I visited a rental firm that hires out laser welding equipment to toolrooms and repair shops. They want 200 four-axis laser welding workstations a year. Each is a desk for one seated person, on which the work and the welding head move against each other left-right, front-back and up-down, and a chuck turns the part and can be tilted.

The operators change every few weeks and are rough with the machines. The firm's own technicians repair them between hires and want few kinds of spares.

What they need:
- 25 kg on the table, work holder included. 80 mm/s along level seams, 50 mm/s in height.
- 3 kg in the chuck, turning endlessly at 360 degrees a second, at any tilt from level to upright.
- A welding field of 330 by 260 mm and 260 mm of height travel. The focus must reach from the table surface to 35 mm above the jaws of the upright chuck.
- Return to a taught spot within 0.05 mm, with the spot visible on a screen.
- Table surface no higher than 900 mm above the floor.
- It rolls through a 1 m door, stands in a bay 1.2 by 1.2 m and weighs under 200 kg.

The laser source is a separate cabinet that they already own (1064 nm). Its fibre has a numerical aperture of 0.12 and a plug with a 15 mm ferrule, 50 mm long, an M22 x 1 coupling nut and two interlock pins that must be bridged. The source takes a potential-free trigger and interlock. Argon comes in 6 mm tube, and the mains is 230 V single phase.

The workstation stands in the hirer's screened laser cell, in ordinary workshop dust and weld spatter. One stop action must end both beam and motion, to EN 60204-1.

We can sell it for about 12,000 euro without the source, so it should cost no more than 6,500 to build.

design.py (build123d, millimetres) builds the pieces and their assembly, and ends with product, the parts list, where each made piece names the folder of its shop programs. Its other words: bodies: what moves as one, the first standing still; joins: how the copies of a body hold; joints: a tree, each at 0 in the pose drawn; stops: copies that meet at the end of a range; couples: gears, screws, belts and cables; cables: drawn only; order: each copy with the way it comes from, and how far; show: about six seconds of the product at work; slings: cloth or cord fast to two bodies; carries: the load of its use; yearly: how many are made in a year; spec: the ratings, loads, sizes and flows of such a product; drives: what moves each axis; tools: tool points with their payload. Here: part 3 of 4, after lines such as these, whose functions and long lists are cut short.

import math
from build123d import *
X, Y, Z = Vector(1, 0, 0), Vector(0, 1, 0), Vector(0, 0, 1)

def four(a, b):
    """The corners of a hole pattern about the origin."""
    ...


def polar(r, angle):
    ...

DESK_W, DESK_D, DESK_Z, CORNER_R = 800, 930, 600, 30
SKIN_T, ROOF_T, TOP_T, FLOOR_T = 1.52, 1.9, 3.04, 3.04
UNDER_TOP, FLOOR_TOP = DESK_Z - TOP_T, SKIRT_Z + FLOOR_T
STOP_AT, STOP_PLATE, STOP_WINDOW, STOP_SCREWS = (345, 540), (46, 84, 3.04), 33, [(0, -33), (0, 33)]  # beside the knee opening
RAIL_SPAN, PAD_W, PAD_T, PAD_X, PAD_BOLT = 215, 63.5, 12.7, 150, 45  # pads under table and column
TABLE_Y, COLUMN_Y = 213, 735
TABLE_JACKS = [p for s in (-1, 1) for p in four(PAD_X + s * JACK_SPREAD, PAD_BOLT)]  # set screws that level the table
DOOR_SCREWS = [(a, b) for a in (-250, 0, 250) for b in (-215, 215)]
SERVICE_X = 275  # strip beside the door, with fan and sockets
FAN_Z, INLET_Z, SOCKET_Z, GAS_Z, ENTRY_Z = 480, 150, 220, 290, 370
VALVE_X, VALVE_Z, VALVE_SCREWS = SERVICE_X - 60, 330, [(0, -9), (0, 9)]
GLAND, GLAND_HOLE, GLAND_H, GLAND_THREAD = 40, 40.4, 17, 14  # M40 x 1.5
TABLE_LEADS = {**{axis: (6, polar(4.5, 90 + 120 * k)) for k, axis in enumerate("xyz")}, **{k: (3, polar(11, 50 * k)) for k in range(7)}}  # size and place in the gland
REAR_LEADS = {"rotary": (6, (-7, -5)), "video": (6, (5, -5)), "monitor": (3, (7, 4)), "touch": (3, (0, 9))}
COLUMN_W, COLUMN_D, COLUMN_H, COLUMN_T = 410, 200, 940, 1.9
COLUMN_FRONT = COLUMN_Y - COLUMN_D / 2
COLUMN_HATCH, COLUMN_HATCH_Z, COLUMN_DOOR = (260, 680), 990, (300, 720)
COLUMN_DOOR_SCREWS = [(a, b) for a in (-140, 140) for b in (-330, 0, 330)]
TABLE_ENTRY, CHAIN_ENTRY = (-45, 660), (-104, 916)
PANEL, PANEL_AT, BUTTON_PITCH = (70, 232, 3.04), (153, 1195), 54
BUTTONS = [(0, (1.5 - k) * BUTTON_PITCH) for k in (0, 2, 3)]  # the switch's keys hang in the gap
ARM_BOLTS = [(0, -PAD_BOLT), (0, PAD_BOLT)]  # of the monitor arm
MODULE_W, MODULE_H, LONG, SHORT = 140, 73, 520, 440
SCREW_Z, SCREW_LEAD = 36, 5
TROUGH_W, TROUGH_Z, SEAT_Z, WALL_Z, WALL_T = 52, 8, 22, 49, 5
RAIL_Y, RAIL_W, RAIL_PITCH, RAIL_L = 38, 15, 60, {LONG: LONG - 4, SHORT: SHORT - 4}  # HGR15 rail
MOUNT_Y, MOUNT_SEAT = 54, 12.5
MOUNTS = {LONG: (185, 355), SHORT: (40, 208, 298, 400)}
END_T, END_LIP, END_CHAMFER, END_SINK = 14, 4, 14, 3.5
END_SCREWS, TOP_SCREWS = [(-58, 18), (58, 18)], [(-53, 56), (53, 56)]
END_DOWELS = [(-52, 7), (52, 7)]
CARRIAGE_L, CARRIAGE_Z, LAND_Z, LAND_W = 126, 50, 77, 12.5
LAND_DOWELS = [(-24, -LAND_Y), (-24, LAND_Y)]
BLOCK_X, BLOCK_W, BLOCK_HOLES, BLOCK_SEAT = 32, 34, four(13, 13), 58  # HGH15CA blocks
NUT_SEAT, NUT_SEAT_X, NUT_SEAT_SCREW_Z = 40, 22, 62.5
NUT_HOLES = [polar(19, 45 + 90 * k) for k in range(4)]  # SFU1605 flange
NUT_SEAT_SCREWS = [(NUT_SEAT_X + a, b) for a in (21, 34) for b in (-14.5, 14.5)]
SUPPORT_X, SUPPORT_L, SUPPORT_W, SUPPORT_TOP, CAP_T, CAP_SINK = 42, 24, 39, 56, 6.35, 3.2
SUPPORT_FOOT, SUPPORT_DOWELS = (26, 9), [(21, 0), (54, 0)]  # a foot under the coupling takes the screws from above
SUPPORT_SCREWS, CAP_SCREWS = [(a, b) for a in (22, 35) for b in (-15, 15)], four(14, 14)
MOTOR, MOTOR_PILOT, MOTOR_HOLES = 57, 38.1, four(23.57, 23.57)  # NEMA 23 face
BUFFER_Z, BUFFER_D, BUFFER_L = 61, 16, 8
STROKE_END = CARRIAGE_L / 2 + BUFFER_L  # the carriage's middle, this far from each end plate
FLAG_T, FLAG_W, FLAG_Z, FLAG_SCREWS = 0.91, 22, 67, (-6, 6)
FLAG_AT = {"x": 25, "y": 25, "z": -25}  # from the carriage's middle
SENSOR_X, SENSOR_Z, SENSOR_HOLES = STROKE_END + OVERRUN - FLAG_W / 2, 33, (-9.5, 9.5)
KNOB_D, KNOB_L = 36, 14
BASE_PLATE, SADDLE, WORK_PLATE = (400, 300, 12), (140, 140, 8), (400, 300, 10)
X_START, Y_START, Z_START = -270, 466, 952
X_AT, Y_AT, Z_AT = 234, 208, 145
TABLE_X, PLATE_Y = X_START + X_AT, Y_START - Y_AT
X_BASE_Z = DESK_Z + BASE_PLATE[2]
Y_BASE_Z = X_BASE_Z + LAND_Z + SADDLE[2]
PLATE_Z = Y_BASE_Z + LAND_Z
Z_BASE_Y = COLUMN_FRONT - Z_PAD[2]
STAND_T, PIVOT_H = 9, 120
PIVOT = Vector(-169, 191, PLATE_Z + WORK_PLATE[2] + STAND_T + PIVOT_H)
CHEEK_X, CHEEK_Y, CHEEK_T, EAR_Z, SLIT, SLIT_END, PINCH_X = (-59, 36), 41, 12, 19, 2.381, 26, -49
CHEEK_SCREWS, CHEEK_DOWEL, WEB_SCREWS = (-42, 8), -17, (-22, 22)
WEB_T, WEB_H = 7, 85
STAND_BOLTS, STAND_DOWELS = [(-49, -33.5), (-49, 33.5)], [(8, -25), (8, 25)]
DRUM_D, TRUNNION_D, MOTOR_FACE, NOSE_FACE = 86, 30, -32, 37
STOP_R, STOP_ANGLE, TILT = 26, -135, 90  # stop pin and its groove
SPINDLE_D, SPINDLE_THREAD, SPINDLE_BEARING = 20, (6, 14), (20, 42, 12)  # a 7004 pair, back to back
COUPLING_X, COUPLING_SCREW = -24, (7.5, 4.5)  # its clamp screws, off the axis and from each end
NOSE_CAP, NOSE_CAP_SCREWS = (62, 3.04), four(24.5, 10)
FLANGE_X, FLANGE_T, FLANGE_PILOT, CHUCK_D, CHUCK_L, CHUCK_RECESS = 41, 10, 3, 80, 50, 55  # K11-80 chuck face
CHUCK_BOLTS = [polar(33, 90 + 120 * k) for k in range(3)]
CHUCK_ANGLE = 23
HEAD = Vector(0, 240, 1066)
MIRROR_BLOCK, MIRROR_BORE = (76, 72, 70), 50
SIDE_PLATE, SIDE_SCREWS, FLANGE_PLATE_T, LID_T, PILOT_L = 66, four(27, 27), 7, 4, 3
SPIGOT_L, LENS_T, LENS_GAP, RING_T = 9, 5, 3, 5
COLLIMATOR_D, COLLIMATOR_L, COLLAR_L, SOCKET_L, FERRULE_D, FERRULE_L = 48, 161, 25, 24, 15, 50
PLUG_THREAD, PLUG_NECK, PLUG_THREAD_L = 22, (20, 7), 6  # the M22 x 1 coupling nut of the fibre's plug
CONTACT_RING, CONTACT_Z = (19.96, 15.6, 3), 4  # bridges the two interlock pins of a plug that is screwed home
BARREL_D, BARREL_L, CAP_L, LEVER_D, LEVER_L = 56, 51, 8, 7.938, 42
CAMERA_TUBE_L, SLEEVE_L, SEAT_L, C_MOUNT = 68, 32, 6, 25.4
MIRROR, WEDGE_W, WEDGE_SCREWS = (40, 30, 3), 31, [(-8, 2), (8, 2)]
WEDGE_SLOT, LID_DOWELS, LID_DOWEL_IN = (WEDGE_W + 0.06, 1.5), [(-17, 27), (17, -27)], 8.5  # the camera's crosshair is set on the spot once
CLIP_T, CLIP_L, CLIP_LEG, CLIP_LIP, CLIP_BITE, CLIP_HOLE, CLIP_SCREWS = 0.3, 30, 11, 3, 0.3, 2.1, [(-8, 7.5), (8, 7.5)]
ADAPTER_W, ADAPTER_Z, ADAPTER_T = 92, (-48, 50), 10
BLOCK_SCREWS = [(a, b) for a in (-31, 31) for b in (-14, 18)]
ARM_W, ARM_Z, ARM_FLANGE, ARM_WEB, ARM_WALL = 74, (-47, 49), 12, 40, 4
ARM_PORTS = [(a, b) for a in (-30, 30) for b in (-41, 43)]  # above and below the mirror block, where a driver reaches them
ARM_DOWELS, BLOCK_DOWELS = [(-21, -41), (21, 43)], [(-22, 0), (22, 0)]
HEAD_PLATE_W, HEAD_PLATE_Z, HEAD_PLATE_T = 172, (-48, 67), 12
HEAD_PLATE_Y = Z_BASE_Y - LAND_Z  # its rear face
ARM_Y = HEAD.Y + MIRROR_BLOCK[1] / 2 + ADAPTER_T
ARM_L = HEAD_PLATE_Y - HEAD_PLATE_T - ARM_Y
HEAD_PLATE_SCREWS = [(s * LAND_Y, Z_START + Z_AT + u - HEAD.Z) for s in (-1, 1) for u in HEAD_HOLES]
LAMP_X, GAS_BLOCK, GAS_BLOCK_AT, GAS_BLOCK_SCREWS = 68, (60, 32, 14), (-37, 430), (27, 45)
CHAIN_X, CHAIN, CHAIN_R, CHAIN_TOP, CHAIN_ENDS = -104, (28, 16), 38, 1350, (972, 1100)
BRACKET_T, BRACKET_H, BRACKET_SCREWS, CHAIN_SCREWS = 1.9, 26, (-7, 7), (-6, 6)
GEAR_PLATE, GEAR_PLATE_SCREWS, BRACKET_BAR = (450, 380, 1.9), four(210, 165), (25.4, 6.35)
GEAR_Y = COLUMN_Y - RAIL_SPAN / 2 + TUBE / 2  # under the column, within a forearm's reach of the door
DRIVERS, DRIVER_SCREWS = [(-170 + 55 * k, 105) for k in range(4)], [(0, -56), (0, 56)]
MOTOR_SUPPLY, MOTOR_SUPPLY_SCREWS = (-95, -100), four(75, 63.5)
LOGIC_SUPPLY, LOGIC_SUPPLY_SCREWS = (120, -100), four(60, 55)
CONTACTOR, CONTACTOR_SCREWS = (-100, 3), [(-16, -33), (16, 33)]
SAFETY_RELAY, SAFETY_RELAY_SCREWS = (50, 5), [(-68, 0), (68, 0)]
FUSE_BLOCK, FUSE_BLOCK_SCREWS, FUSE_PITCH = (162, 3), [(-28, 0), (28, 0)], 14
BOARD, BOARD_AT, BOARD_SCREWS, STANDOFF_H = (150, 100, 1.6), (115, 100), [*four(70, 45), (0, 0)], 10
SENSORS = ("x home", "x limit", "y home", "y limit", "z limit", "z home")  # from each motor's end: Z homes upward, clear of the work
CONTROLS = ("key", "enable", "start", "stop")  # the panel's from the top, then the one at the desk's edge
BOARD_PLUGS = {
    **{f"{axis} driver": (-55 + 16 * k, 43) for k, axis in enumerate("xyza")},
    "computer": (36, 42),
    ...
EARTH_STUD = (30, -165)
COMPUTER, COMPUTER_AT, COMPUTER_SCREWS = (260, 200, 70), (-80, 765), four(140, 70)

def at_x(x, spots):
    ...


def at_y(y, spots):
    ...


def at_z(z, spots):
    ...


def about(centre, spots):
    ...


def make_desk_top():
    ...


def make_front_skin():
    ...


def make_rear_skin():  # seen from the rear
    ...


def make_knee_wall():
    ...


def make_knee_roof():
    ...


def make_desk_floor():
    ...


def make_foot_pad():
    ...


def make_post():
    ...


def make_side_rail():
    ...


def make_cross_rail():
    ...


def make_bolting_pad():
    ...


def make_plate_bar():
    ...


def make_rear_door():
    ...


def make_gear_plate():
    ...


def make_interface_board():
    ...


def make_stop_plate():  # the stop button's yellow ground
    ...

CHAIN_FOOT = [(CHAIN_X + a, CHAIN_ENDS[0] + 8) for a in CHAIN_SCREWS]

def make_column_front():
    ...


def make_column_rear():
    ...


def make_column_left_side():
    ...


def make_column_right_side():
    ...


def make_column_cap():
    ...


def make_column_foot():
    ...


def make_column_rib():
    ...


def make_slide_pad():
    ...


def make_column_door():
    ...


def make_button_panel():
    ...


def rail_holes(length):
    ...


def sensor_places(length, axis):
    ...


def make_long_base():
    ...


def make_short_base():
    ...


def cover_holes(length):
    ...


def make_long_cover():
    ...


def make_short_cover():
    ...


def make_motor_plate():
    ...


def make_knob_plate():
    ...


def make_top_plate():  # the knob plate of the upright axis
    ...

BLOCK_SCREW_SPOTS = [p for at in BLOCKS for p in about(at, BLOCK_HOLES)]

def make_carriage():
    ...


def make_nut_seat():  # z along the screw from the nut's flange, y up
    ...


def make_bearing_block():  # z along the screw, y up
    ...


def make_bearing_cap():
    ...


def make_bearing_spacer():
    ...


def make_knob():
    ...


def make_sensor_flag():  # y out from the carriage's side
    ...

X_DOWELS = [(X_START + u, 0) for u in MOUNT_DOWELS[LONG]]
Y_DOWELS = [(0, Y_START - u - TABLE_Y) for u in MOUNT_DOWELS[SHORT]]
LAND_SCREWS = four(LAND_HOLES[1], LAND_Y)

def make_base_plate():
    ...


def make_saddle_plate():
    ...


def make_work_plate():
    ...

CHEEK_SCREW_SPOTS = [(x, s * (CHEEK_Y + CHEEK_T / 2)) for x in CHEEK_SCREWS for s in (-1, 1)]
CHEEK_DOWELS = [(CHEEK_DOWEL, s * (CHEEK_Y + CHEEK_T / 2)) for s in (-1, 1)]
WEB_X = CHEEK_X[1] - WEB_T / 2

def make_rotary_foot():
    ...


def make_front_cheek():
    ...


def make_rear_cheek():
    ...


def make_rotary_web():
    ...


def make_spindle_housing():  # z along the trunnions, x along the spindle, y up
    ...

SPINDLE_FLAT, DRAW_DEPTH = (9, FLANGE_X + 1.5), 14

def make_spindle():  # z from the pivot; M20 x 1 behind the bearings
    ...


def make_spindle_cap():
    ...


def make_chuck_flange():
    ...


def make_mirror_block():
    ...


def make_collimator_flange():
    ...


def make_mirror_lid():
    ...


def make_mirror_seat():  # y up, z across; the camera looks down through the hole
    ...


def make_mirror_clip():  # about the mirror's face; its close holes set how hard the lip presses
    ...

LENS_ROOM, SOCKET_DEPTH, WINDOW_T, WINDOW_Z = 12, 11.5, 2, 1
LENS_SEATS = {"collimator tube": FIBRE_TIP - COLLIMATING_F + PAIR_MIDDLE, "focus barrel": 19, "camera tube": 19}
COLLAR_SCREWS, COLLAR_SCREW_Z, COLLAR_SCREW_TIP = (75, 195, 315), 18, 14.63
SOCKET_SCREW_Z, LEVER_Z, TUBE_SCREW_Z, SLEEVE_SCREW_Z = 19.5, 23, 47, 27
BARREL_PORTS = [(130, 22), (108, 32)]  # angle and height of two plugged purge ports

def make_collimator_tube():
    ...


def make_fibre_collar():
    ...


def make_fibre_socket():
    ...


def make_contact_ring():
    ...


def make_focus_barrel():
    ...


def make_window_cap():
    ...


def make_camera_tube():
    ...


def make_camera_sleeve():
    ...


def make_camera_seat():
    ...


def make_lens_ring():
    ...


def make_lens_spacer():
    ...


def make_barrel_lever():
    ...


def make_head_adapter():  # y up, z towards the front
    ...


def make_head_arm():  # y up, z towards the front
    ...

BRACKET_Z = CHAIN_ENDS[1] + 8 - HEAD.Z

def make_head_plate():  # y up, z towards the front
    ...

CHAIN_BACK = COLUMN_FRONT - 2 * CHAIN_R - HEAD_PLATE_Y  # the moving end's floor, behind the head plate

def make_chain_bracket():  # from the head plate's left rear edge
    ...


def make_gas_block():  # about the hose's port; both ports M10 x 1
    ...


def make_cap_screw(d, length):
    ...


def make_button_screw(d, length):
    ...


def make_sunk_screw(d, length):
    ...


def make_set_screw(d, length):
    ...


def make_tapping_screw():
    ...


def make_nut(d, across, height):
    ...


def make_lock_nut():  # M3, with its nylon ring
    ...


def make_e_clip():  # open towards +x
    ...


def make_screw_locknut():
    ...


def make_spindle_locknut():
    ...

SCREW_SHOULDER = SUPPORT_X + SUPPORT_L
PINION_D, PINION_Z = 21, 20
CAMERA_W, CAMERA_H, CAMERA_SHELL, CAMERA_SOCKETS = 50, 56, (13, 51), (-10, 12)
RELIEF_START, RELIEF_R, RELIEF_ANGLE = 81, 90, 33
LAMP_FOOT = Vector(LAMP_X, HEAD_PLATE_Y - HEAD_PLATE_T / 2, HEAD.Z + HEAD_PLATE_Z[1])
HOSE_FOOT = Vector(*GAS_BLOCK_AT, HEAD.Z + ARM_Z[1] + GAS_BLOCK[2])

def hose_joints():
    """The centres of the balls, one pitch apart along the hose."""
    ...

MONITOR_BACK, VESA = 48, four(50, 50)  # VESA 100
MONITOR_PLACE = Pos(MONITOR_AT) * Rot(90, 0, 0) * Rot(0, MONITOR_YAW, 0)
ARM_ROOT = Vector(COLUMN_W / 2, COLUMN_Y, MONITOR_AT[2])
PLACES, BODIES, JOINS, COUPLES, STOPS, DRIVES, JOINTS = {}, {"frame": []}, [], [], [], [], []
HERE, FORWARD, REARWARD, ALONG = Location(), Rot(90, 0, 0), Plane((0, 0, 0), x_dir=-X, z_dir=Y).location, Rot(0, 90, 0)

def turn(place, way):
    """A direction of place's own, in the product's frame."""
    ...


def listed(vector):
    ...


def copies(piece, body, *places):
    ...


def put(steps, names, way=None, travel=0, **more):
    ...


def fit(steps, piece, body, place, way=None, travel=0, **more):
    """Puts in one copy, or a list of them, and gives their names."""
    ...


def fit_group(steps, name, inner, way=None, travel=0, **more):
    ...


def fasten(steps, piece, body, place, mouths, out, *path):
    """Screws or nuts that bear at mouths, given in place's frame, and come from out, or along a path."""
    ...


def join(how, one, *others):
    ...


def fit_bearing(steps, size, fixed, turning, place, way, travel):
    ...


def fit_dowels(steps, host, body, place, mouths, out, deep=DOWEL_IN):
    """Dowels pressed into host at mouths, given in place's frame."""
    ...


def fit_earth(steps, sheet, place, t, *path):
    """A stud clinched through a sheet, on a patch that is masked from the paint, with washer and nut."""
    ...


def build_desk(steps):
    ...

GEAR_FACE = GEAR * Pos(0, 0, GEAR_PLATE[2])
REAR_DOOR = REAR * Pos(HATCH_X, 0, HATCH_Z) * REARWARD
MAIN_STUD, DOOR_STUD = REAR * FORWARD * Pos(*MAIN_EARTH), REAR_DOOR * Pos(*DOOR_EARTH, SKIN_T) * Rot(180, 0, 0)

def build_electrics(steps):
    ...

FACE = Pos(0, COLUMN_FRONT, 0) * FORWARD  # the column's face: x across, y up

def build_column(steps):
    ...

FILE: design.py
def build_module(steps, axis, place, length, at, fixed, motor_piece, mounts, rated, peak, speed):
    """One covered axis at place, its carriage at the distance at from the motor end."""
    size, moving, turning = "Long" if length == LONG else "Short", f"{axis} slide", f"{axis} screw"
    out, side, up = (turn(place, way) for way in (X, Y, Z))
    on_axis = lambda u: place * Plane((u, 0, SCREW_Z), x_dir=Y, z_dir=X).location
    carriage_place = place * Pos(at, 0, 0)

    support, base = [], []
    fit(support, "Bearing block", fixed, on_axis(SUPPORT_X))
    for u in (16, 8):
        fit_bearing(support, "7001", fixed, turning, on_axis(SCREW_SHOULDER - u), out, 30)
    fit(support, "Bearing cap", fixed, on_axis(SCREW_SHOULDER), out, 20)
    fasten(support, "Cap screw M3x10", fixed, on_axis(SCREW_SHOULDER), at_z(CAP_T - CAP_SINK, CAP_SCREWS), Z)
    bed = fit(base, f"{size} base", fixed, place)
    for mouths, way in ((at_z(TROUGH_Z, SUPPORT_DOWELS), Z), (at_x(0, END_DOWELS), -X), (at_x(length, END_DOWELS), X)):
        fit_dowels(base, bed, fixed, place, mouths, way)
    fit_group(base, f"{axis} support", support, up, 60)
    fasten(base, "Cap screw M5x16", fixed, place, at_z(TROUGH_Z + SUPPORT_FOOT[1], SUPPORT_SCREWS), Z)
    fit_group(steps, f"{axis} base", base, up, 40)
    fasten(steps, "Cap screw M6x20", fixed, place, [(u, s * MOUNT_Y, MOUNT_SEAT) for u in mounts for s in (-1, 1)], Z)
    fit(steps, f"{size} rail", fixed, [place * Pos(length / 2, s * RAIL_Y, SEAT_Z) for s in (-1, 1)], up, 40)
    fasten(steps, "Cap screw M4x20", fixed, place, [(u, s * RAIL_Y, SEAT_Z + 9.7) for u in rail_holes(length) for s in (-1, 1)], Z)

    drive = []
    screw, nut = put(drive, copies(f"{size} ball screw", turning, on_axis(0)) + copies(f"{size} ball nut", moving, on_axis(at + NUT_SEAT_X)))
    fit(drive, "Nut seat", moving, on_axis(at + NUT_SEAT_X), out, length - at + 40)
    # The flange's screws stay snug until the carriage has run to both ends; a ball-end key tightens them at mid-stroke, before the cover goes on
    fasten(drive, "Cap screw M5x20", moving, on_axis(at + NUT_SEAT_X), at_z(-10, NUT_HOLES), -Z)
    fit_group(steps, f"{axis} screw", drive, path=[listed(out * 60), listed(up * 60)])
    fit(steps, "Bearing spacer", turning, on_axis(SCREW_SHOULDER - 26), -out, 50)
    fit(steps, "Screw locknut", turning, on_axis(SCREW_SHOULDER - 34), -out, 45)
    coupling = fit(steps, "Coupling", turning, on_axis(-2) * Rot(0, 0, 180), -out, 35)
    fit_bearing(steps, "6000", fixed, turning, on_axis(length), out, 35)
    fit(steps, "Retaining clip", turning, on_axis(length + 8), -side, 20)
    for u, way, travel in ((-BLOCK_X, -out, at), (BLOCK_X, out, length - at)):
        fit(steps, f"{size} guide block", moving, [carriage_place * Pos(u, s * RAIL_Y, SEAT_Z) for s in (-1, 1)], way, travel)
    slide = []
    carriage = fit(slide, "Carriage", moving, carriage_place)
    fit_dowels(slide, carriage, moving, carriage_place, at_z(LAND_Z, LAND_DOWELS), Z)
    fit_group(steps, f"{axis} carriage", slide, up, 40)
    fasten(steps, "Cap screw M4x12", moving, carriage_place, at_z(BLOCK_SEAT, BLOCK_SCREW_SPOTS), Z)
    fasten(steps, "Cap screw M5x12", moving, carriage_place, at_z(NUT_SEAT_SCREW_Z, NUT_SEAT_SCREWS), Z)

    ends = {"Motor plate": (Plane((-END_T, 0, 0), x_dir=Y, z_dir=X), -out), "Top plate" if axis == "z" else "Knob plate": (Plane((length + END_T, 0, 0), x_dir=-Y, z_dir=-X), out)}
    for (piece, (plane, way)), end in zip(ends.items(), (STROKE_END - at, length - STROKE_END - at)):
        inner, plate = [], place * plane.location
        fit(inner, piece, fixed, plate)
        STOPS.append({"joint": axis, "at": end, "between": [carriage, fit(inner, "Buffer", fixed, plate * Pos(0, BUFFER_Z, END_T), -way, 20)]})
        fit_group(steps, f"{axis} {piece.lower()}", inner, way, 50)
        fasten(steps, "Cap screw M5x20", fixed, plate, at_z(END_SINK, END_SCREWS), -Z)
        if piece == "Top plate":
            fasten(steps, "Cap screw M6x12", fixed, plate, at_z(0, TOP_SCREWS), -Z)
    face = MOTOR_FACES[axis] = place * Pos(-END_T, 0, SCREW_Z) * ALONG * Rot(0, 0, -90 * (axis == "z"))
    motor = copies(motor_piece, fixed, face) + copies(f"{motor_piece} shaft", turning, face)
    put(steps, motor + (copies("Motor brake", fixed, face * Pos(0, 0, -MOTOR_L[motor_piece])) if axis == "z" else []), -out, 35)
    fasten(steps, "Cap screw M4x16", fixed, face, at_z(-5, MOTOR_HOLES), -Z, -out * (MOTOR_L[motor_piece] + 50), up * 120)
    join("clamp", coupling, screw, motor[1])
    fit(steps, "Knob", turning, on_axis(length + END_T + 1), out, 25)
    fasten(steps, "Set screw M4x12", turning, on_axis(length + END_T + 1), [(3.5 + 12, 0, KNOB_L / 2)], X)

    for u in sensor_places(length, axis):
        fit(steps, "Limit sensor", fixed, place * Pos(u, MODULE_W / 2, SENSOR_Z), side, 20)
        fasten(steps, "Button screw M3x8", fixed, place, [(u + a, MODULE_W / 2 + 3, SENSOR_Z) for a in SENSOR_HOLES], Y)
    fit(steps, "Sensor flag", moving, carriage_place * Pos(FLAG_AT[axis], MODULE_W / 2, 0), up, 40)
    fasten(steps, "Button screw M3x6", moving, carriage_place, [(FLAG_AT[axis] + u, MODULE_W / 2 + FLAG_T, FLAG_Z) for u in FLAG_SCREWS], Y)
    fit(steps, f"{size} cover", fixed, place, up, 30)
    fasten(steps, "Sunk screw M3x10", fixed, place, at_z(MODULE_H, cover_holes(length)), Z)

    centre = listed(on_axis(at).position)
    JOINTS.append({"name": axis, "type": "slide", "on": fixed, "moves": moving, "at": centre, "axis": listed(out), "range": [STROKE_END - at, length - STROKE_END - at]})
    JOINTS.append({"name": turning, "type": "hinge", "on": fixed, "moves": turning, "at": centre, "axis": listed(out)})
    COUPLES.append({"follows": turning, "drive": axis, "ratio": -360 / SCREW_LEAD, "between": [screw, nut], "unit": True})
    DRIVES.append({"joint": axis, "by": motor, "rated": rated, "peak": peak, "speed": speed, "brake": axis == "z"})


MOTOR_L, MOTOR_FACES = {"Table motor": 56, "Lift motor": 76, "Rotary motor": 62}, {}
X_MODULE = Pos(X_START, TABLE_Y, X_BASE_Z)
Y_MODULE = Pos(TABLE_X, Y_START, Y_BASE_Z) * Rot(0, 0, -90)
Z_MODULE = Plane((0, Z_BASE_Y, Z_START), x_dir=Z, z_dir=-Y).location


def thrust(newton_metres):
    """What a motor's torque gives on the ball screw, at 90% efficiency."""
    return round(0.9 * 2000 * math.pi * newton_metres / SCREW_LEAD)


def build_table(steps):
    base = Pos(0, TABLE_Y, DESK_Z)
    fit_dowels(steps, fit(steps, "Base plate", "frame", base, Z, 30), "frame", base, at_z(BASE_PLATE[2], X_DOWELS), Z)
    fasten(steps, "Set screw M6x10", "frame", base, at_z(10, TABLE_JACKS), Z)
    fasten(steps, "Cap screw M8x20", "frame", base, at_z(BASE_PLATE[2] - 8.4, four(PAD_X, PAD_BOLT)), Z)
    build_module(steps, "x", X_MODULE, LONG, X_AT, "frame", "Table motor", MOUNTS[LONG], thrust(0.6), thrust(1.2), 80)
    saddle = Pos(TABLE_X, TABLE_Y, X_BASE_Z + LAND_Z)
    cross = []
    fit_dowels(cross, fit(cross, "Saddle plate", "x slide", saddle), "x slide", saddle, at_z(SADDLE[2], Y_DOWELS), Z)
    fit_group(steps, "saddle", cross, Z, 30)
    fasten(steps, "Cap screw M5x12", "x slide", saddle, at_z(SADDLE[2] - 5.2, LAND_SCREWS), Z)
    build_module(steps, "y", Y_MODULE, SHORT, Y_AT, "x slide", "Table motor", MOUNTS[SHORT][1:3], thrust(0.6), thrust(1.2), 80)
    plate = Pos(TABLE_X, PLATE_Y, PLATE_Z)
    fit(steps, "Work plate", "y slide", plate, Z, 30)
    fasten(steps, "Cap screw M5x16", "y slide", plate, [(v, u, WORK_PLATE[2] - 5.5) for u, v in LAND_SCREWS], Z)


def build_rotary(steps):
    pivot = Pos(PIVOT)
    on_axis = lambda x: pivot * Plane((x, 0, 0), x_dir=Y, z_dir=X).location
    drum, spindle, chuck, stand = [], [], [], []
    housing = fit(drum, "Spindle housing", "tilt", pivot * FORWARD)
    pin = fit(drum, "Dowel", "tilt", pivot * FORWARD * Pos(*polar(STOP_R, STOP_ANGLE), -CHEEK_Y - 3.9), Y, 20)
    join("press", housing, pin)
    chuck_turn = Rot(0, 0, 90 - CHUCK_ANGLE)
    name = fit(spindle, "Spindle", "spindle", on_axis(0) * chuck_turn)
    for k in (1, 2):
        fit_bearing(spindle, "7004", "tilt", "spindle", on_axis(NOSE_FACE - k * SPINDLE_BEARING[2]), -X, 50)
    fit(spindle, "Spindle locknut", "spindle", on_axis(NOSE_FACE - 2 * SPINDLE_BEARING[2]) * Rot(180, 0, 0), -X, 25)
    coupling = fit(spindle, "Coupling", "spindle", on_axis(COUPLING_X), -X, 20)
    fit_group(drum, "spindle", spindle, X, 70)
    fit(drum, "Spindle cap", "tilt", on_axis(NOSE_FACE), X, 25)
    fasten(drum, "Sunk screw M3x10", "tilt", on_axis(NOSE_FACE), at_z(NOSE_CAP[1], NOSE_CAP_SCREWS), Z)
    face = MOTOR_FACES["a"] = pivot * Pos(MOTOR_FACE, 0, 0) * ALONG
    motor = copies("Rotary motor", "tilt", face) + copies("Rotary motor shaft", "spindle", face)
    put(drum, motor + copies("Motor end bell", "tilt", face * Pos(0, 0, -MOTOR_L["Rotary motor"])), -X, 35)
    fasten(drum, "Cap screw M4x16", "tilt", face, at_z(-5, MOTOR_HOLES), -Z)
    join("clamp", coupling, name, motor[1])
    flange = on_axis(FLANGE_X) * chuck_turn
    back = flange * Pos(0, 0, FLANGE_T)
    fit(chuck, "Chuck flange", "spindle", flange)
    jaws = copies("Chuck jaw", "spindle", *[back * Rot(0, 0, 270 + 120 * k) * Pos(0, 0, CHUCK_L) for k in range(3)])
    pinions = copies("Chuck pinion", "spindle", *[back * Rot(0, 0, 90 + 120 * k) * Pos(CHUCK_D / 2, 0, PINION_Z) * ALONG for k in range(3)])
    put(chuck, copies("Chuck", "spindle", back) + jaws + pinions, X, 20)
    fasten(chuck, "Cap screw M6x12", "spindle", flange, at_z(6.3, CHUCK_BOLTS), -Z)
    fit_group(drum, "chuck", chuck, X, 25)
    fasten(drum, "Cap screw M8x16", "spindle", flange, [(0, 0, FLANGE_T + FLANGE_PILOT)], Z, 100 * X)
    fasten(drum, "Set screw M6x30", "spindle", flange, [(SPINDLE_FLAT[0] + 30, 0, FLANGE_T / 2)], X)

    foot = pivot * Pos(0, 0, -PIVOT_H - STAND_T)
    fit_group(stand, "drum", drum)
    front = fit(stand, "Front cheek", "y slide", pivot * Pos(0, -CHEEK_Y, 0) * FORWARD, -Y, 20)
    rear = fit(stand, "Rear cheek", "y slide", pivot * Pos(0, CHEEK_Y + CHEEK_T, 0) * FORWARD, Y, 20)
    for side, at in zip((front, rear), CHEEK_DOWELS):
        fit_dowels(stand, side, "y slide", foot, at_z(STAND_T, [at]), -Z)
    fit(stand, "Rotary web", "y slide", pivot * Plane((CHEEK_X[1] - WEB_T, 0, -PIVOT_H), x_dir=Y, z_dir=X).location, -Z, 100)
    plate = fit(stand, "Rotary foot", "y slide", foot, -Z, 20)
    fasten(stand, "Cap screw M5x16", "y slide", foot, at_z(5.3, CHEEK_SCREW_SPOTS), -Z)
    fasten(stand, "Cap screw M4x12", "y slide", foot, [(WEB_X, y, 4.3) for y in WEB_SCREWS], -Z)
    join("press", plate, *fit(stand, "Dowel", "y slide", [foot * Pos(*at, -5) for at in STAND_DOWELS], -Z, 20))
    fasten(stand, "Cap screw M5x25", "y slide", pivot, [(PINCH_X, s * (CHEEK_Y + CHEEK_T / 2), EAR_Z - 5.5) for s in (-1, 1)], Z)
    fit_group(steps, "rotary unit", stand, Z, 30)
    fasten(steps, "Cap screw M6x16", "y slide", foot, at_z(STAND_T, STAND_BOLTS), Z)
    JOINTS.append({"name": "tilt", "type": "hinge", "on": "y slide", "moves": "tilt", "at": listed(PIVOT), "axis": [0, -1, 0], "range": [0, TILT], "holds_by": [front, housing]})
    JOINTS.append({"name": "rotary", "type": "hinge", "on": "tilt", "moves": "spindle", "at": listed(PIVOT), "axis": [1, 0, 0]})
    STOPS.extend({"joint": "tilt", "at": at, "between": [pin, rear]} for at in (0, TILT))
    DRIVES.append({"joint": "rotary", "by": motor, "rated": 1.4, "peak": 1.9, "speed": 360, "brake": False})


def lens_cell(steps, name, place, inner, outer):
    """Two elements, their spacer and their ring, let into a tube from its threaded end."""
    way, z = turn(place, -Z), LENS_SEATS[name]
    for piece, t in ((inner, LENS_T), ("Lens spacer", LENS_GAP), (outer, LENS_T), ("Lens ring", RING_T)):
        z -= t
        fit(steps, piece, "z slide", place * Pos(0, 0, z), way, LENS_SEATS[name] + 16)


def cross_screw(steps, piece, place, r, angle, z):
    fasten(steps, piece, "z slide", place * Rot(0, 0, angle), [(r, 0, z)], X)


SOCKET_END = MIRROR_BLOCK[0] / 2 + FLANGE_PLATE_T + COLLIMATOR_L + COLLAR_L + SOCKET_L
CAMERA_Z = HEAD.Z + MIRROR_BLOCK[2] / 2 + CAMERA_TUBE_L + SLEEVE_L + SEAT_L


def build_head(steps):
    body, head = "z slide", Pos(HEAD)
    x, y, z = (size / 2 for size in MIRROR_BLOCK)
    facing = lambda at: Pos(HEAD.X, at, HEAD.Z) * FORWARD
    mount, plate = [], facing(HEAD_PLATE_Y)
    arm = fit(mount, "Head arm", body, facing(ARM_Y + ARM_L))
    for y_end, way in ((ARM_Y + ARM_L, -Z), (ARM_Y, Z)):
        fit_dowels(mount, arm, body, facing(y_end), at_z(0, ARM_DOWELS), way)
    fit(mount, "Head plate", body, plate, Y, 20)
    fasten(mount, "Cap screw M6x20", body, plate, at_z(6.3, ARM_PORTS), -Z)
    bracket = Pos(HEAD.X - HEAD_PLATE_W / 2, HEAD_PLATE_Y, HEAD.Z + BRACKET_Z)
    fit(mount, "Chain bracket", body, bracket, -X, 20)
    fasten(mount, "Button screw M3x8", body, bracket, [(-BRACKET_T, -HEAD_PLATE_T / 2, b) for b in BRACKET_SCREWS], -X)
    gas = Pos(*GAS_BLOCK_AT, HEAD.Z + ARM_Z[1])
    fit(mount, "Gas block", body, gas, Z, 20)
    fasten(mount, "Cap screw M4x16", body, gas, [(a, 0, GAS_BLOCK[2] - 4.3) for a in GAS_BLOCK_SCREWS], Z)
    fit(mount, "Push fitting", body, gas * Pos(0, GAS_BLOCK[1] - 10, GAS_BLOCK[2] / 2) * REARWARD, Y, 20)
    fit_group(steps, "head mount", mount, -Y, 40)
    fasten(steps, "Cap screw M5x16", body, plate, at_z(HEAD_PLATE_T - 5.5, HEAD_PLATE_SCREWS), Z)

    optics, mirror, collimator, barrel, cap, viewer = [], [], [], [], [], []
    block, lid = fit(optics, "Mirror block", body, head), head * Plane((x + LID_T, 0, 0), x_dir=-Y, z_dir=-X).location
    fit_dowels(optics, block, body, head, at_y(y, BLOCK_DOWELS), Y)
    fit_dowels(optics, block, body, lid, at_z(LID_T, LID_DOWELS), -Z, LID_DOWEL_IN)
    fit(optics, "Head adapter", body, facing(ARM_Y), Y, 20)
    fasten(optics, "Cap screw M5x18", body, facing(ARM_Y), at_z(0, BLOCK_SCREWS), -Z)
    fit(mirror, "Mirror lid", body, lid)
    fit(mirror, "Mirror seat", body, head * FORWARD, -X, 20)
    fasten(mirror, "Sunk screw M4x16", body, lid, at_z(0, WEDGE_SCREWS), -Z)
    slant, front = head * Rot(0, 45, 0), (-X - Z).normalized()
    fit(mirror, "Mirror", body, slant, front, 20)
    for place in (slant, slant * Rot(0, 0, 180)):
        fit(mirror, "Mirror clip", body, place, front, 20)
        fasten(mirror, "Cap screw M2x3", body, place, at_y(WEDGE_W / 2 + CLIP_T, CLIP_SCREWS), Y)
    fit_group(optics, "mirror", mirror, X, 70)
    fasten(optics, "Cap screw M4x12", body, lid, at_z(0, SIDE_SCREWS), -Z)
    flange = head * Plane((-x - FLANGE_PLATE_T, 0, 0), x_dir=Y, z_dir=X).location
    fit(optics, "Collimator flange", body, flange, -X, 20)
    fasten(optics, "Cap screw M4x16", body, flange, at_z(0, SIDE_SCREWS), -Z)

    tube = head * Plane((-x - FLANGE_PLATE_T, 0, 0), x_dir=Z, z_dir=-X).location
    collar = tube * Pos(0, 0, COLLIMATOR_L)
    socket = collar * Pos(0, 0, COLLAR_L) * Rot(0, 0, -90)
    fit(collimator, "Collimator tube", body, tube)
    lens_cell(collimator, "collimator tube", tube, "Collimating meniscus", "Collimating lens")
    fit(collimator, "Fibre collar", body, collar, -X, 20)
    join("glue", fit(collimator, "Fibre socket", body, socket, -X, 20), fit(collimator, "Contact ring", body, socket * Pos(0, 0, CONTACT_Z), -X, 30))  # the anodising insulates it
    for angle in COLLAR_SCREWS:
        cross_screw(collimator, "Set screw M4x8", collar, COLLAR_SCREW_TIP + 8, angle, COLLAR_SCREW_Z)
    fit_group(optics, "collimator", collimator, -X, 20)

    down = head * Pos(0, 0, -z) * Rot(180, 0, 0)
    end = down * Pos(0, 0, BARREL_L)
    fit(barrel, "Focus barrel", body, down)
    lens_cell(barrel, "focus barrel", down, "Focusing meniscus", "Focusing lens")
    fit(cap, "Window cap", body, end)
    for piece, place in (("Window seal", Pos(0, 0, WINDOW_Z - 0.6)), ("Window", Pos(0, 0, WINDOW_Z)), ("Lens ring", Pos(0, 0, CAP_L) * Rot(180, 0, 0))):
        fit(cap, piece, body, end * place, -Z, 20)
    fit_group(barrel, "window cap", cap, -Z, 20)
    fit(barrel, "Barrel lever", body, down * Pos(BARREL_D / 2, 0, LEVER_Z) * ALONG, X, 20)
    for angle, at in BARREL_PORTS:
        cross_screw(barrel, "Button screw M3x6", down, BARREL_D / 2, angle, at)

    up = head * Pos(0, 0, z)
    sleeve, camera = up * Pos(0, 0, CAMERA_TUBE_L), Pos(HEAD.X, HEAD.Y, CAMERA_Z)
    fit(viewer, "Camera tube", body, up)
    lens_cell(viewer, "camera tube", up, "Camera lens", "Laser filter")
    fit(viewer, "Camera sleeve", body, sleeve, Z, 40)
    cross_screw(viewer, "Cap screw M3x8", up, 15.98 + 8, 0, TUBE_SCREW_Z)
    fit(viewer, "Camera seat", body, sleeve * Pos(0, 0, SLEEVE_L), Z, 20)
    cross_screw(viewer, "Cap screw M3x8", sleeve, 14.98 + 8, 0, SLEEVE_SCREW_Z)
    put(viewer, copies("Camera", body, camera) + copies("Camera shell", body, camera), Z, 20)
    fit_group(optics, "viewer", viewer, Z, 20)
    fit_group(steps, "optics", optics, -Y, 40)
    fasten(steps, "Cap screw M6x20", body, facing(ARM_Y), at_z(ADAPTER_T - 6.3, ARM_PORTS), Z, -110 * Y)
    fit_group(steps, "focus barrel", barrel, path=[listed(-20 * Z), listed(-120 * Y)])

    for piece, at in zip(("Power plug", "Video plug"), CAMERA_SOCKETS):
        join("press", "Camera-1", fit(steps, piece, body, camera * Pos(at, 0, CAMERA_H), Z, 20))
    # Screwed home on its shoulder, the plug has its tip in the collimator's focus and its interlock closed; a set screw behind its thread locks it
    fit(steps, "Fibre plug", body, tube * Pos(0, 0, COLLIMATOR_L + COLLAR_L + SOCKET_L), -X, 60)
    cross_screw(steps, "Set screw M4x8", socket, PLUG_NECK[0] / 2 + 8, 0, SOCKET_SCREW_Z)
    *_, before, last = hose_joints()
    hose = Pos(HOSE_FOOT)
    put(steps, copies("Hose foot", body, hose) + copies("Gas hose", body, hose) + copies("Gas nozzle", body, hose * Plane(last, z_dir=last - before).location), Z, 10)
    fit(steps, "Lamp", body, Pos(LAMP_FOOT), Z, 20)
    fit(steps, "Cable chain", "frame", Pos(CHAIN_X, COLUMN_FRONT, CHAIN_ENDS[0]), -X, 60)
    fasten(steps, "Tapping screw 3.5x9.5", "frame", FACE, at_z(1.5, CHAIN_FOOT), Z)
    chain_end, bolts = Pos(CHAIN_X, HEAD_PLATE_Y + CHAIN_BACK, HEAD.Z + BRACKET_Z), [(a, 0) for a in CHAIN_SCREWS]
    fasten(steps, "Button screw M3x8", body, chain_end, at_y(-1.5, bolts), -Y)
    fasten(steps, "Lock nut M3", body, chain_end, at_y(BRACKET_T, bolts), Y)


DUST_CAP_AT, SOURCE_PLUG_AT = (352, 290), Vector(-960, 400, 12.5)


def build_outfit(steps):
    fit(steps, "Monitor arm", "frame", Pos(ARM_ROOT), X, 30)
    fasten(steps, "Cap screw M8x16", "frame", Pos(ARM_ROOT), at_x(5, ARM_BOLTS), X)
    fit(steps, "Monitor", "frame", MONITOR_PLACE, path=[listed(turn(MONITOR_PLACE, 20 * Z)), listed(turn(MONITOR_PLACE, 420 * X))])
    fasten(steps, "Button screw M4x10", "frame", MONITOR_PLACE, at_z(-MONITOR_BACK - 3, VESA), -Z)
    door, column_door = [], Pos(0, COLUMN_FRONT + COLUMN_D, COLUMN_HATCH_Z) * REARWARD
    fit(steps, "Column door", "frame", column_door, Y, 20)
    fit_earth(door, fit(door, "Rear door", "frame", REAR_DOOR), DOOR_STUD, SKIN_T)
    fit_group(steps, "rear door", door, Y, 30)
    for place, screws in ((column_door, COLUMN_DOOR_SCREWS), (REAR_DOOR, DOOR_SCREWS)):
        fasten(steps, "Tapping screw 3.5x9.5", "frame", place, at_z(SKIN_T, screws), Z)
    fit(steps, "Source plug", "frame", Pos(SOURCE_PLUG_AT) * REARWARD, Z, 30)
    join("rests", fit(steps, "Dust cap", "frame", Pos(*DUST_CAP_AT, DESK_Z), Z, 30), "Desk top-1")


def build_all():
    steps = []
    build_desk(steps)
    build_electrics(steps)
    build_column(steps)
    build_table(steps)
    build_module(steps, "z", Z_MODULE, SHORT, Z_AT, "frame", "Lift motor", MOUNTS[SHORT], thrust(1.0), thrust(1.9), 50)
    build_rotary(steps)
    build_head(steps)
    build_outfit(steps)
    return steps


ORDER = build_all()


# ======== Wiring


LOOM_Y = GEAR_Y + 150  # the leads run between the gear plate and the door


def cable(d, finish, *route):
    """A cable along the corners of route, bent as widely as they allow. A name in it changes the body that carries them."""
    body, bodies, points = "frame", [], []
    for item in route:
        if isinstance(item, str):
            body = item
        else:
            bodies.append(body)
            points.append(Vector(item))
    runs = [b - a for a, b in zip(points, points[1:])]
    turns = [0, *[math.tan(math.radians(a.get_angle(b)) / 2) for a, b in zip(runs, runs[1:])], 0]
    radii = [min(run.length / (a + b + 1e-9), 60 * d) for run, a, b in zip(runs, turns, turns[1:])]
    backs = [0, *[t * min(a, b) for t, a, b in zip(turns[1:], radii, radii[1:])], 0]
    through = []
    for k, run in enumerate(runs):
        way = run.normalized()
        for carrier, point in ((bodies[k], points[k] + way * backs[k]), (bodies[k + 1], points[k + 1] - way * backs[k + 1])):
            if not through or (point - Vector(through[-1][1])).length > 1:
                through.append([carrier, listed(point), listed(way)])
    return {"d": d, "finish": finish, "through": through}


def sleeve(d, lead, start, end):
    """Heat-shrink sleeving over a stretch of a cable."""
    return {"d": d, "finish": LEAD, "through": lead["through"][start:end]}


def spot(place, *at):
    return (place * Pos(*at)).position


def terminal(at, a, b, high):
    """The last two corners of a lead to a terminal of the unit at that place on the gear plate."""
    end = spot(GEAR_FACE, at[0] + a, at[1] + b, high)
    return Vector(end.X, LOOM_Y, end.Z), end


def plug(name):
    return terminal(BOARD_AT, *BOARD_PLUGS[name], STANDOFF_H + BOARD[2] - GEAR_PLATE[2])


def driver(axis, b):
    """Supply at -40, motor at -20, pulses at 30."""
    return terminal(DRIVERS["xyza".index(axis)], 0, b, 85)


def port(k):
    x, y = COMPUTER_AT[0] + 36 * (k - 3), COMPUTER_AT[1] + COMPUTER[1] / 2 + 12
    return (x, y + 35, FLOOR_TOP + 150), (x, y + 35, FLOOR_TOP + 30), (x, y, FLOOR_TOP + 30)


def wire_way(x, y):
    """Down through the column's foot into the desk, and over the drivers."""
    return (x, COLUMN_Y + y, DESK_Z - 20), (x, COLUMN_Y + y, DESK_Z - 70), (x, LOOM_Y, DESK_Z - 90)


def table_entry(lead):
    """Through the gland in the column's face."""
    a, b = TABLE_LEADS[lead][1]
    x, z = TABLE_ENTRY[0] + a, TABLE_ENTRY[1] + b
    return "frame", (x, COLUMN_FRONT - GLAND_H - 52, z), (x, COLUMN_FRONT - GLAND_H - 4, z), (x, COLUMN_FRONT + GLAND_THREAD, z), (x, COLUMN_Y + 2 * b, z), *wire_way(x, 2 * b)


def rear_entry(lead):
    a, b = REAR_LEADS[lead][1]
    x, z = SERVICE_X - a, ENTRY_Z + b
    return (x, DESK_D + 80, z), (x, DESK_D + GLAND_H + 4, z), (x, DESK_D - GLAND_THREAD - 4, z), (x, LOOM_Y, z)


def through_chain(lane, a, b):
    """Up the chain's moving run, down its fixed run, into the column at (a, b) of the grommet and behind the rib."""
    x, fixed, z, top = CHAIN_X + lane, COLUMN_FRONT - 9.5, CHAIN_ENTRY[1] + b, CHAIN_TOP - CHAIN[1] / 2
    moving, inner = fixed - 2 * CHAIN_R, CHAIN_ENTRY[0] + a
    up = (x, moving, CHAIN_ENDS[1] - 46), (x, moving, CHAIN_ENDS[1])
    down = (x, moving, top), (x, fixed, top), (x, fixed, CHAIN_ENDS[0] + 2), (x, fixed, CHAIN_ENDS[0] - 5)
    into = (inner, COLUMN_FRONT - 38, z), (inner, COLUMN_FRONT - 3, z), (inner, COLUMN_Y + 55, z), (lane, COLUMN_Y + 55, z), (lane, COLUMN_Y + 20, z - 150)
    return *up, "frame", *down, *into, *wire_way(lane, 20)


def table_loop(shift):
    """The slack that lets the cross slide run, hanging low over the desk."""
    return "frame", *[(x + shift, y + shift, z) for x, y, z in ((15, 440, 655), (-60, 385, 625), (-215, 400, 625), (-185, 505, 630), (-140, 545, 655))]


def sensor_lead(k, body, module, length, *route):
    u, v = sensor_places(length, SENSORS[k][0])[k % 2] - 6.3, MODULE_W / 2 + 9
    start = [spot(module, u - du, v + dv, z) for du, dv, z in ((0, 0, SENSOR_Z - 6), (16, 0, SENSOR_Z - 6), (40, -4 - k % 2, 14 - 4 * (k % 2)))]
    along = [spot(module, -END_T - 12, v - 4 - k % 2, 14 - 4 * (k % 2))] * (module is not X_MODULE)
    return cable(3, LEAD, body, *start, *along, *route, *table_entry(k), *plug(SENSORS[k]))


def motor_plug(axis, piece, a=0, b=5, c=0):
    """A point from the middle of the foot of a motor's plug: across, outward, and along the shaft."""
    return spot(MOTOR_FACES[axis], a, MOTOR / 2 + b, 7.5 - MOTOR_L[piece] + c)


def link(d, finish, one, other):
    return cable(d, finish, *one[::-1], *other)


LEAD, EARTH, GAS_TUBE = "black rubber", "#7fb52a plastic", "#2a6fd0 plastic"
CAMERA_TOP = Vector(HEAD.X, HEAD.Y, CAMERA_Z + CAMERA_H)
CAMERA_ARCH = [(44, 262, 1322), (63, 290, 1286), (86, 330, 1236), (107, 390, 1148), (116, 440, 1070), (108, 480, 1010), (70, 502, 994), (-46, 502, 994), (-46, 502, 1054), (-105, 502, 1054)]
FIBRE = Pos(HEAD - X * SOCKET_END) * Plane((0, 0, 0), x_dir=Z, z_dir=-X).location * Pos(-RELIEF_R, 0, RELIEF_START) * Rot(0, -RELIEF_ANGLE, 0)
FIBRE_LOOP = [(-440, 240, 960), (-450, 240, 860), (-475, 240, 755), (-560, 240, 668), (-720, 240, 650), (SOURCE_PLUG_AT.X, 200, 480), (SOURCE_PLUG_AT.X, 200, SOURCE_PLUG_AT.Z)]
ROTARY_LOOP = [(-257, 241, 820), (-312, 325, 752), (-402, 380, 622), (-520, 430, 480), (-575, 470, 3), (-582, 290, 3), (-500, 180, 3), (-345, 235, 3), (-340, 420, 3), (100, 1010, 3)]
LAMP_LOOP = [(68, 522, 1141), (58, 520, 1160), (72, 522, 1180), (86, 524, 1170), (72, 512, 1150), (88, 512, 1138), (87, 508, 1108), (60, 492, 1060), (58, 492, 1004), (-52, 492, 1004), (-60, 508, 1040), (CHAIN_X + 7.5, 520, 1040)]
LIFT_DROP = [(-20, 622, 813), (-27, 615, 783), (-58, 585, 740)]
MAINS_END, VALVE_Y = Vector(SERVICE_X, DESK_D - 45, INLET_Z), DESK_D - SKIN_T - 24
motor_supply = lambda a: terminal(MOTOR_SUPPLY, a, 50, 30)
logic_supply = lambda a: terminal(LOGIC_SUPPLY, a, 42, 38)
contactor = lambda a, b: terminal(CONTACTOR, a, b, 62)
fuse = lambda way, side: terminal(FUSE_BLOCK, FUSE_PITCH * way, 20 * side, 18)
inward = lambda end: (end, Vector(end.X, LOOM_Y, end.Z))
PLATE_EARTH = terminal(EARTH_STUD, 0, 0, 16 - GEAR_PLATE[2])
lug = lambda stud, out: (spot(stud, 0, 0, out), spot(stud, 0, 0, 16))
VIDEO_LEAD = cable(6, "#e8e6dc plastic", "z slide", CAMERA_TOP + (CAMERA_SOCKETS[1], 0, 44), CAMERA_TOP + (CAMERA_SOCKETS[1], 0, 70), *CAMERA_ARCH, *through_chain(-1.5, 3.3, 2), *port(2))
LAMP_LEAD = cable(3, LEAD, "z slide", LAMP_FOOT + (0, -5.9, 8), *LAMP_LOOP, *through_chain(7.5, 2, -4), *plug("lamp"))

# It leaves the back of its plug and hangs free from there, so at any tilt it runs out of the open side of the stand
ROTARY_LEAD = cable(6, LEAD, "y slide", ROTARY_LOOP[0], "frame", *ROTARY_LOOP[1:], (SERVICE_X - 7, DESK_D + 80, 3), *rear_entry("rotary"), *driver("a", -20))
ROTARY_LEAD["through"].insert(0, ["tilt", listed(motor_plug("a", "Rotary motor", b=3.5, c=-5.5)), listed(-X)])

# Rails
#   230 V, 2.5 A: inlet with switch, 6 A fuse and filter, to the logic supply, and through the contactor to the motor supply.
#   Earth: from the inlet to the stud beside it in the welded desk, and on to the door, the gear plate and both supplies.
#   48 V, 7.3 A: motor supply, wired fast to four 5.6 A drivers, which its soft start charges.
#   24 V, 1.2 A: logic supply, to the board (2 A fuse): sensors, brake, valve, contactor, relays, fan, lamp; 5 V for the pulses is made there.
#   12 V, 5 A: logic supply, through the fuse block, to computer (3.3 A, T5 A), monitor (1.5 A, T2 A) and camera (0.2 A, T0.5 A).
# Loads and inputs
#   X, Y (3 A), Z and rotary (4 A) motors: each its own driver, by a shielded 4 x 0.75 mm2 lead; pulses come from the board.
#   Z brake (0.3 A), gas valve (0.2 A): low-side outputs of the board. Fan and lamp: its 24 V sockets.
#   Six slot sensors, the contactor's NO auxiliary and the laser's relay: the board's optocouplers, and on to the computer's pulse card.
# Stop circuit
#   The key switch feeds the safety relay, and the stop button's two contacts are its channels. Key, stop or a mains failure drops it:
#   that opens the contactor, cuts the pulses, closes the brake, drops the laser's relay and opens the laser's interlock.
#   Only the green button resets it, through the contactor's mirror contact, so a welded pole bars the reset.
#   The lit button then pulls in the laser's relay on the board, which holds itself. The interlock is a potential-free loop through
#   both relays, and the trigger an optocoupler. The fibre's own loop runs in its sheath, from the source to the contact ring and back.
CABLES = [
    cable(7, "#1c9a48 plastic", "z slide", spot(FIBRE, RELIEF_R, 0, 0), spot(FIBRE, RELIEF_R, 0, 35), "frame", *FIBRE_LOOP, SOURCE_PLUG_AT),
    VIDEO_LEAD,
    cable(3, LEAD, "z slide", CAMERA_TOP + (CAMERA_SOCKETS[0], 0, 40), CAMERA_TOP + (CAMERA_SOCKETS[0], 0, 70), (12, 240, 1335), *[Vector(p) + 5 * Y for p in CAMERA_ARCH], *through_chain(3.5, -2, -4), *fuse(1, 1)),
    LAMP_LEAD,
    cable(6, GAS_TUBE, "z slide", HOSE_FOOT + (0, 38, -7), HOSE_FOOT + (0, 47, -7), (-56, 514, 1122), (-56, 514, 1040), (CHAIN_X - 8, 493, 1046), *through_chain(-8, -3.3, 2), (100, VALVE_Y, VALVE_Z), (VALVE_X - 24, VALVE_Y, VALVE_Z)),
    cable(6, GAS_TUBE, (SERVICE_X, DESK_D - 14, GAS_Z), (SERVICE_X, 860, GAS_Z), (SERVICE_X + 25, 860, VALVE_Z), (SERVICE_X + 25, VALVE_Y, VALVE_Z), (VALVE_X + 24, VALVE_Y, VALVE_Z)),
    cable(6, LEAD, motor_plug("x", "Table motor"), motor_plug("x", "Table motor", b=40), (-372, 385, 645), (-313, 446, 645), (-285, 540, 650), (-200, 560, 660), *table_entry("x"), *driver("x", -20)),
    cable(6, LEAD, "x slide", motor_plug("y", "Table motor"), motor_plug("y", "Table motor", b=45), *table_loop(0), *table_entry("y"), *driver("y", -20)),
    cable(6, LEAD, motor_plug("z", "Lift motor", b=3.5, c=-5.5), motor_plug("z", "Lift motor", b=3.5, c=-24), *LIFT_DROP, *table_entry("z"), *driver("z", -20)),
    ROTARY_LEAD,
    cable(3, LEAD, spot(MOTOR_FACES["z"], -18, 13, -106), spot(MOTOR_FACES["z"], -18, 13, -122), *[Vector(p) - 5 * Y for p in LIFT_DROP[1:]], *table_entry(6), *plug("brake")),
    *[sensor_lead(k, "frame", X_MODULE, LONG, (x, 318, 622), (-50 + 20 * k, 345, 616), (-50, 500, 640)) for k, x in enumerate((-245, 150))],
    *[sensor_lead(k, "x slide", Y_MODULE, SHORT, (38, 525, 700), (35, 515, 668), *table_loop(5 * k - 4)) for k in (2, 3)],
    *[sensor_lead(k, "frame", Z_MODULE, SHORT, (-18 - k, 627, 872), *[Vector(p) + (2 * k - 9, 4.5, 0) for p in LIFT_DROP]) for k in (4, 5)],
    *[cable(4, LEAD, spot(FACE, *about(PANEL_AT, [at])[0], PANEL[2] - 40), spot(FACE, *about(PANEL_AT, [at])[0], -150), (25 + 8 * k, COLUMN_Y + 50, 1000), (25 + 8 * k, COLUMN_Y, 800), *wire_way(25 + 8 * k, 0), *plug(CONTROLS[k])) for k, at in enumerate(BUTTONS)],
    *[cable(d, LEAD, spot(MONITOR_PLACE, 62 + a, -112.5, -33), spot(MONITOR_PLACE, 62 + a, -160, -33), (404 + a, 440, 715), (409 + a, 462, 590), (420 + a, 620, 400), (420 + a, DESK_D + 80, rear_entry(lead)[0][2]), *rear_entry(lead), *end) for lead, d, a, end in (("video", 6, 0, port(3)), ("monitor", 3, 5, fuse(0, 1)), ("touch", 3, 9, port(4)))],
    cable(4, LEAD, *inward(Vector(STOP_AT[0], 40 - STOP_PLATE[2], STOP_AT[1])), *plug("stop")),
    cable(6, LEAD, *inward(MAINS_END + 8 * Z), *logic_supply(-40)),
    link(3, EARTH, (MAINS_END - (0, 35, 12), MAINS_END - 12 * Z), lug(MAIN_STUD, 80)),
    cable(3, EARTH, *lug(MAIN_STUD, DESK_D - LOOM_Y)[::-1], (100, LOOM_Y, 200), *PLATE_EARTH),
    link(3, EARTH, lug(MAIN_STUD, 110), lug(DOOR_STUD, 110)),
    link(3, EARTH, PLATE_EARTH, motor_supply(-22)),
    link(3, EARTH, PLATE_EARTH, logic_supply(-22)),
    link(6, LEAD, logic_supply(-32), contactor(-10, 20)),
    link(6, LEAD, contactor(-10, -20), motor_supply(-38)),
    *[link(5, LEAD, motor_supply(10 + 9 * k), driver(axis, -40)) for k, axis in enumerate("xyza")],
    *[link(4, "grey plastic", plug(f"{axis} driver"), driver(axis, 30)) for axis in "xyza"],
    link(4, LEAD, logic_supply(0), plug("supply")),
    link(5, LEAD, plug("contactor"), contactor(14, 20)),
    link(7, "grey plastic", plug("safety"), terminal(SAFETY_RELAY, -48, 0, 85)),
    link(4, LEAD, logic_supply(20), fuse(0, -1)),
    link(4, LEAD, fuse(-1, 1), port(0)),
    cable(8, "grey plastic", *plug("computer")[::-1], *port(1)),
    cable(3, LEAD, *inward(Vector(SERVICE_X, DESK_D - SKIN_T - 25, FAN_Z)), *plug("fan")),
    cable(3, LEAD, *inward(Vector(VALVE_X, DESK_D - SKIN_T - 72, VALVE_Z)), *plug("valve")),
    cable(5, LEAD, *inward(Vector(SERVICE_X, DESK_D - 14, SOCKET_Z)), *plug("laser")),
    sleeve(10, VIDEO_LEAD, 1, 7),
    sleeve(7, LAMP_LEAD, 11, 13),
]


def placed(name, piece):
    return [place * piece for place in PLACES[name]]


if __name__ == "__main__":
    assembly = Compound(children=[
        *placed("Desk top", make_desk_top()),  # Desk top
        *placed("Front skin", make_front_skin()),  # Front skin
        *placed("Rear skin", make_rear_skin()),  # Rear skin
        *placed("Knee wall", make_knee_wall()),  # Knee wall
        *placed("Knee roof", make_knee_roof()),  # Knee roof
        *placed("Desk floor", make_desk_floor()),  # Desk floor
        *placed("Foot pad", make_foot_pad()),  # Foot pad
        *placed("Post", make_post()),  # Post
        *placed("Side rail", make_side_rail()),  # Side rail
        *placed("Cross rail", make_cross_rail()),  # Cross rail
        *placed("Bolting pad", make_bolting_pad()),  # Bolting pad
        *placed("Plate bar", make_plate_bar()),  # Plate bar
        *placed("Rear door", make_rear_door()),  # Rear door
        *placed("Gear plate", make_gear_plate()),  # Gear plate
        *placed("Interface board", make_interface_board()),  # Interface board
        *placed("Stop plate", make_stop_plate()),  # Stop plate
        *placed("Column front", make_column_front()),  # Column front
        *placed("Column rear", make_column_rear()),  # Column rear
        *placed("Column left side", make_column_left_side()),  # Column left side
        *placed("Column right side", make_column_right_side()),  # Column right side
        *placed("Column cap", make_column_cap()),  # Column cap
        *placed("Column foot", make_column_foot()),  # Column foot
        *placed("Column rib", make_column_rib()),  # Column rib
        *placed("Slide pad", make_slide_pad()),  # Slide pad
        *placed("Column door", make_column_door()),  # Column door
        *placed("Button panel", make_button_panel()),  # Button panel
        *placed("Long base", make_long_base()),  # Long base
        *placed("Short base", make_short_base()),  # Short base
        *placed("Long cover", make_long_cover()),  # Long cover
        *placed("Short cover", make_short_cover()),  # Short cover
        *placed("Motor plate", make_motor_plate()),  # Motor plate
        *placed("Knob plate", make_knob_plate()),  # Knob plate
        *placed("Top plate", make_top_plate()),  # Top plate
        *placed("Carriage", make_carriage()),  # Carriage
        *placed("Nut seat", make_nut_seat()),  # Nut seat
        *placed("Bearing block", make_bearing_block()),  # Bearing block
        *placed("Bearing cap", make_bearing_cap()),  # Bearing cap
        *placed("Bearing spacer", make_bearing_spacer()),  # Bearing spacer
        *placed("Knob", make_knob()),  # Knob
        *placed("Sensor flag", make_sensor_flag()),  # Sensor flag
        *placed("Base plate", make_base_plate()),  # Base plate
        *placed("Saddle plate", make_saddle_plate()),  # Saddle plate
        *placed("Work plate", make_work_plate()),  # Work plate
        *placed("Rotary foot", make_rotary_foot()),  # Rotary foot
        *placed("Front cheek", make_front_cheek()),  # Front cheek
        *placed("Rear cheek", make_rear_cheek()),  # Rear cheek
        *placed("Rotary web", make_rotary_web()),  # Rotary web
        *placed("Spindle housing", make_spindle_housing()),  # Spindle housing
        *placed("Spindle", make_spindle()),  # Spindle
        *placed("Spindle cap", make_spindle_cap()),  # Spindle cap
        *placed("Chuck flange", make_chuck_flange()),  # Chuck flange
        *placed("Mirror block", make_mirror_block()),  # Mirror block
        *placed("Collimator flange", make_collimator_flange()),  # Collimator flange
        *placed("Mirror lid", make_mirror_lid()),  # Mirror lid
        *placed("Mirror seat", make_mirror_seat()),  # Mirror seat
        *placed("Mirror clip", make_mirror_clip()),  # Mirror clip
        *placed("Collimator tube", make_collimator_tube()),  # Collimator tube
        *placed("Fibre collar", make_fibre_collar()),  # Fibre collar
        *placed("Fibre socket", make_fibre_socket()),  # Fibre socket
        *placed("Contact ring", make_contact_ring()),  # Contact ring
        *placed("Focus barrel", make_focus_barrel()),  # Focus barrel
        *placed("Window cap", make_window_cap()),  # Window cap
        *placed("Camera tube", make_camera_tube()),  # Camera tube
        *placed("Camera sleeve", make_camera_sleeve()),  # Camera sleeve
        *placed("Camera seat", make_camera_seat()),  # Camera seat
        *placed("Lens ring", make_lens_ring()),  # Lens ring
        *placed("Lens spacer", make_lens_spacer()),  # Lens spacer
        *placed("Barrel lever", make_barrel_lever()),  # Barrel lever
        *placed("Head adapter", make_head_adapter()),  # Head adapter
        *placed("Head arm", make_head_arm()),  # Head arm
        *placed("Head plate", make_head_plate()),  # Head plate
        *placed("Chain bracket", make_chain_bracket()),  # Chain bracket
        *placed("Gas block", make_gas_block()),  # Gas block
        *placed("Cap screw M2x3", make_cap_screw(2, 3)),  # Cap screw M2x3
        *placed("Cap screw M3x8", make_cap_screw(3, 8)),  # Cap screw M3x8
        *placed("Cap screw M3x10", make_cap_screw(3, 10)),  # Cap screw M3x10
        *placed("Cap screw M4x12", make_cap_screw(4, 12)),  # Cap screw M4x12
        *placed("Cap screw M4x16", make_cap_screw(4, 16)),  # Cap screw M4x16
        *placed("Cap screw M4x20", make_cap_screw(4, 20)),  # Cap screw M4x20
        *placed("Cap screw M5x12", make_cap_screw(5, 12)),  # Cap screw M5x12
        *placed("Cap screw M5x16", make_cap_screw(5, 16)),  # Cap screw M5x16
        *placed("Cap screw M5x18", make_cap_screw(5, 18)),  # Cap screw M5x18
        *placed("Cap screw M5x20", make_cap_screw(5, 20)),  # Cap screw M5x20
        *placed("Cap screw M5x25", make_cap_screw(5, 25)),  # Cap screw M5x25
        *placed("Cap screw M6x8", make_cap_screw(6, 8)),  # Cap screw M6x8
        *placed("Cap screw M6x12", make_cap_screw(6, 12)),  # Cap screw M6x12
        *placed("Cap screw M6x16", make_cap_screw(6, 16)),  # Cap screw M6x16
        *placed("Cap screw M6x20", make_cap_screw(6, 20)),  # Cap screw M6x20
        *placed("Cap screw M8x16", make_cap_screw(8, 16)),  # Cap screw M8x16
        *placed("Cap screw M8x20", make_cap_screw(8, 20)),  # Cap screw M8x20
        *placed("Cap screw M8x25", make_cap_screw(8, 25)),  # Cap screw M8x25
        *placed("Button screw M3x5", make_button_screw(3, 5)),  # Button screw M3x5
        *placed("Button screw M3x6", make_button_screw(3, 6)),  # Button screw M3x6
        *placed("Button screw M3x8", make_button_screw(3, 8)),  # Button screw M3x8
        *placed("Button screw M4x10", make_button_screw(4, 10)),  # Button screw M4x10
        *placed("Sunk screw M3x10", make_sunk_screw(3, 10)),  # Sunk screw M3x10
        *placed("Sunk screw M4x16", make_sunk_screw(4, 16)),  # Sunk screw M4x16
        *placed("Set screw M4x8", make_set_screw(4, 8)),  # Set screw M4x8
        *placed("Set screw M4x12", make_set_screw(4, 12)),  # Set screw M4x12
        *placed("Set screw M6x10", make_set_screw(6, 10)),  # Set screw M6x10
        *placed("Set screw M6x30", make_set_screw(6, 30)),  # Set screw M6x30
        *placed("Set screw M8x16", make_set_screw(8, 16)),  # Set screw M8x16
        *placed("Tapping screw 3.5x9.5", make_tapping_screw()),  # Tapping screw 3.5x9.5
        *placed("Nut M6", make_nut(6, 10, 5.2)),  # Nut M6
        *placed("Lock nut M3", make_lock_nut()),  # Lock nut M3
        *placed("Thin nut M12x1", make_nut(12, 18, 6)),  # Thin nut M12x1
        *placed("Thin nut M16", make_nut(16, 24, 8)),  # Thin nut M16
        *placed("Thin nut M16x1", make_nut(16, 24, 8)),  # Thin nut M16x1
        *placed("Button nut", make_nut(22, 27, 4)),  # Button nut
        *placed("Gland nut", make_nut(GLAND, 46, 7)),  # Gland nut
        *placed("Screw locknut", make_screw_locknut()),  # Screw locknut
        *placed("Spindle locknut", make_spindle_locknut()),  # Spindle locknut
        *placed("Retaining clip", make_e_clip()),  # Retaining clip
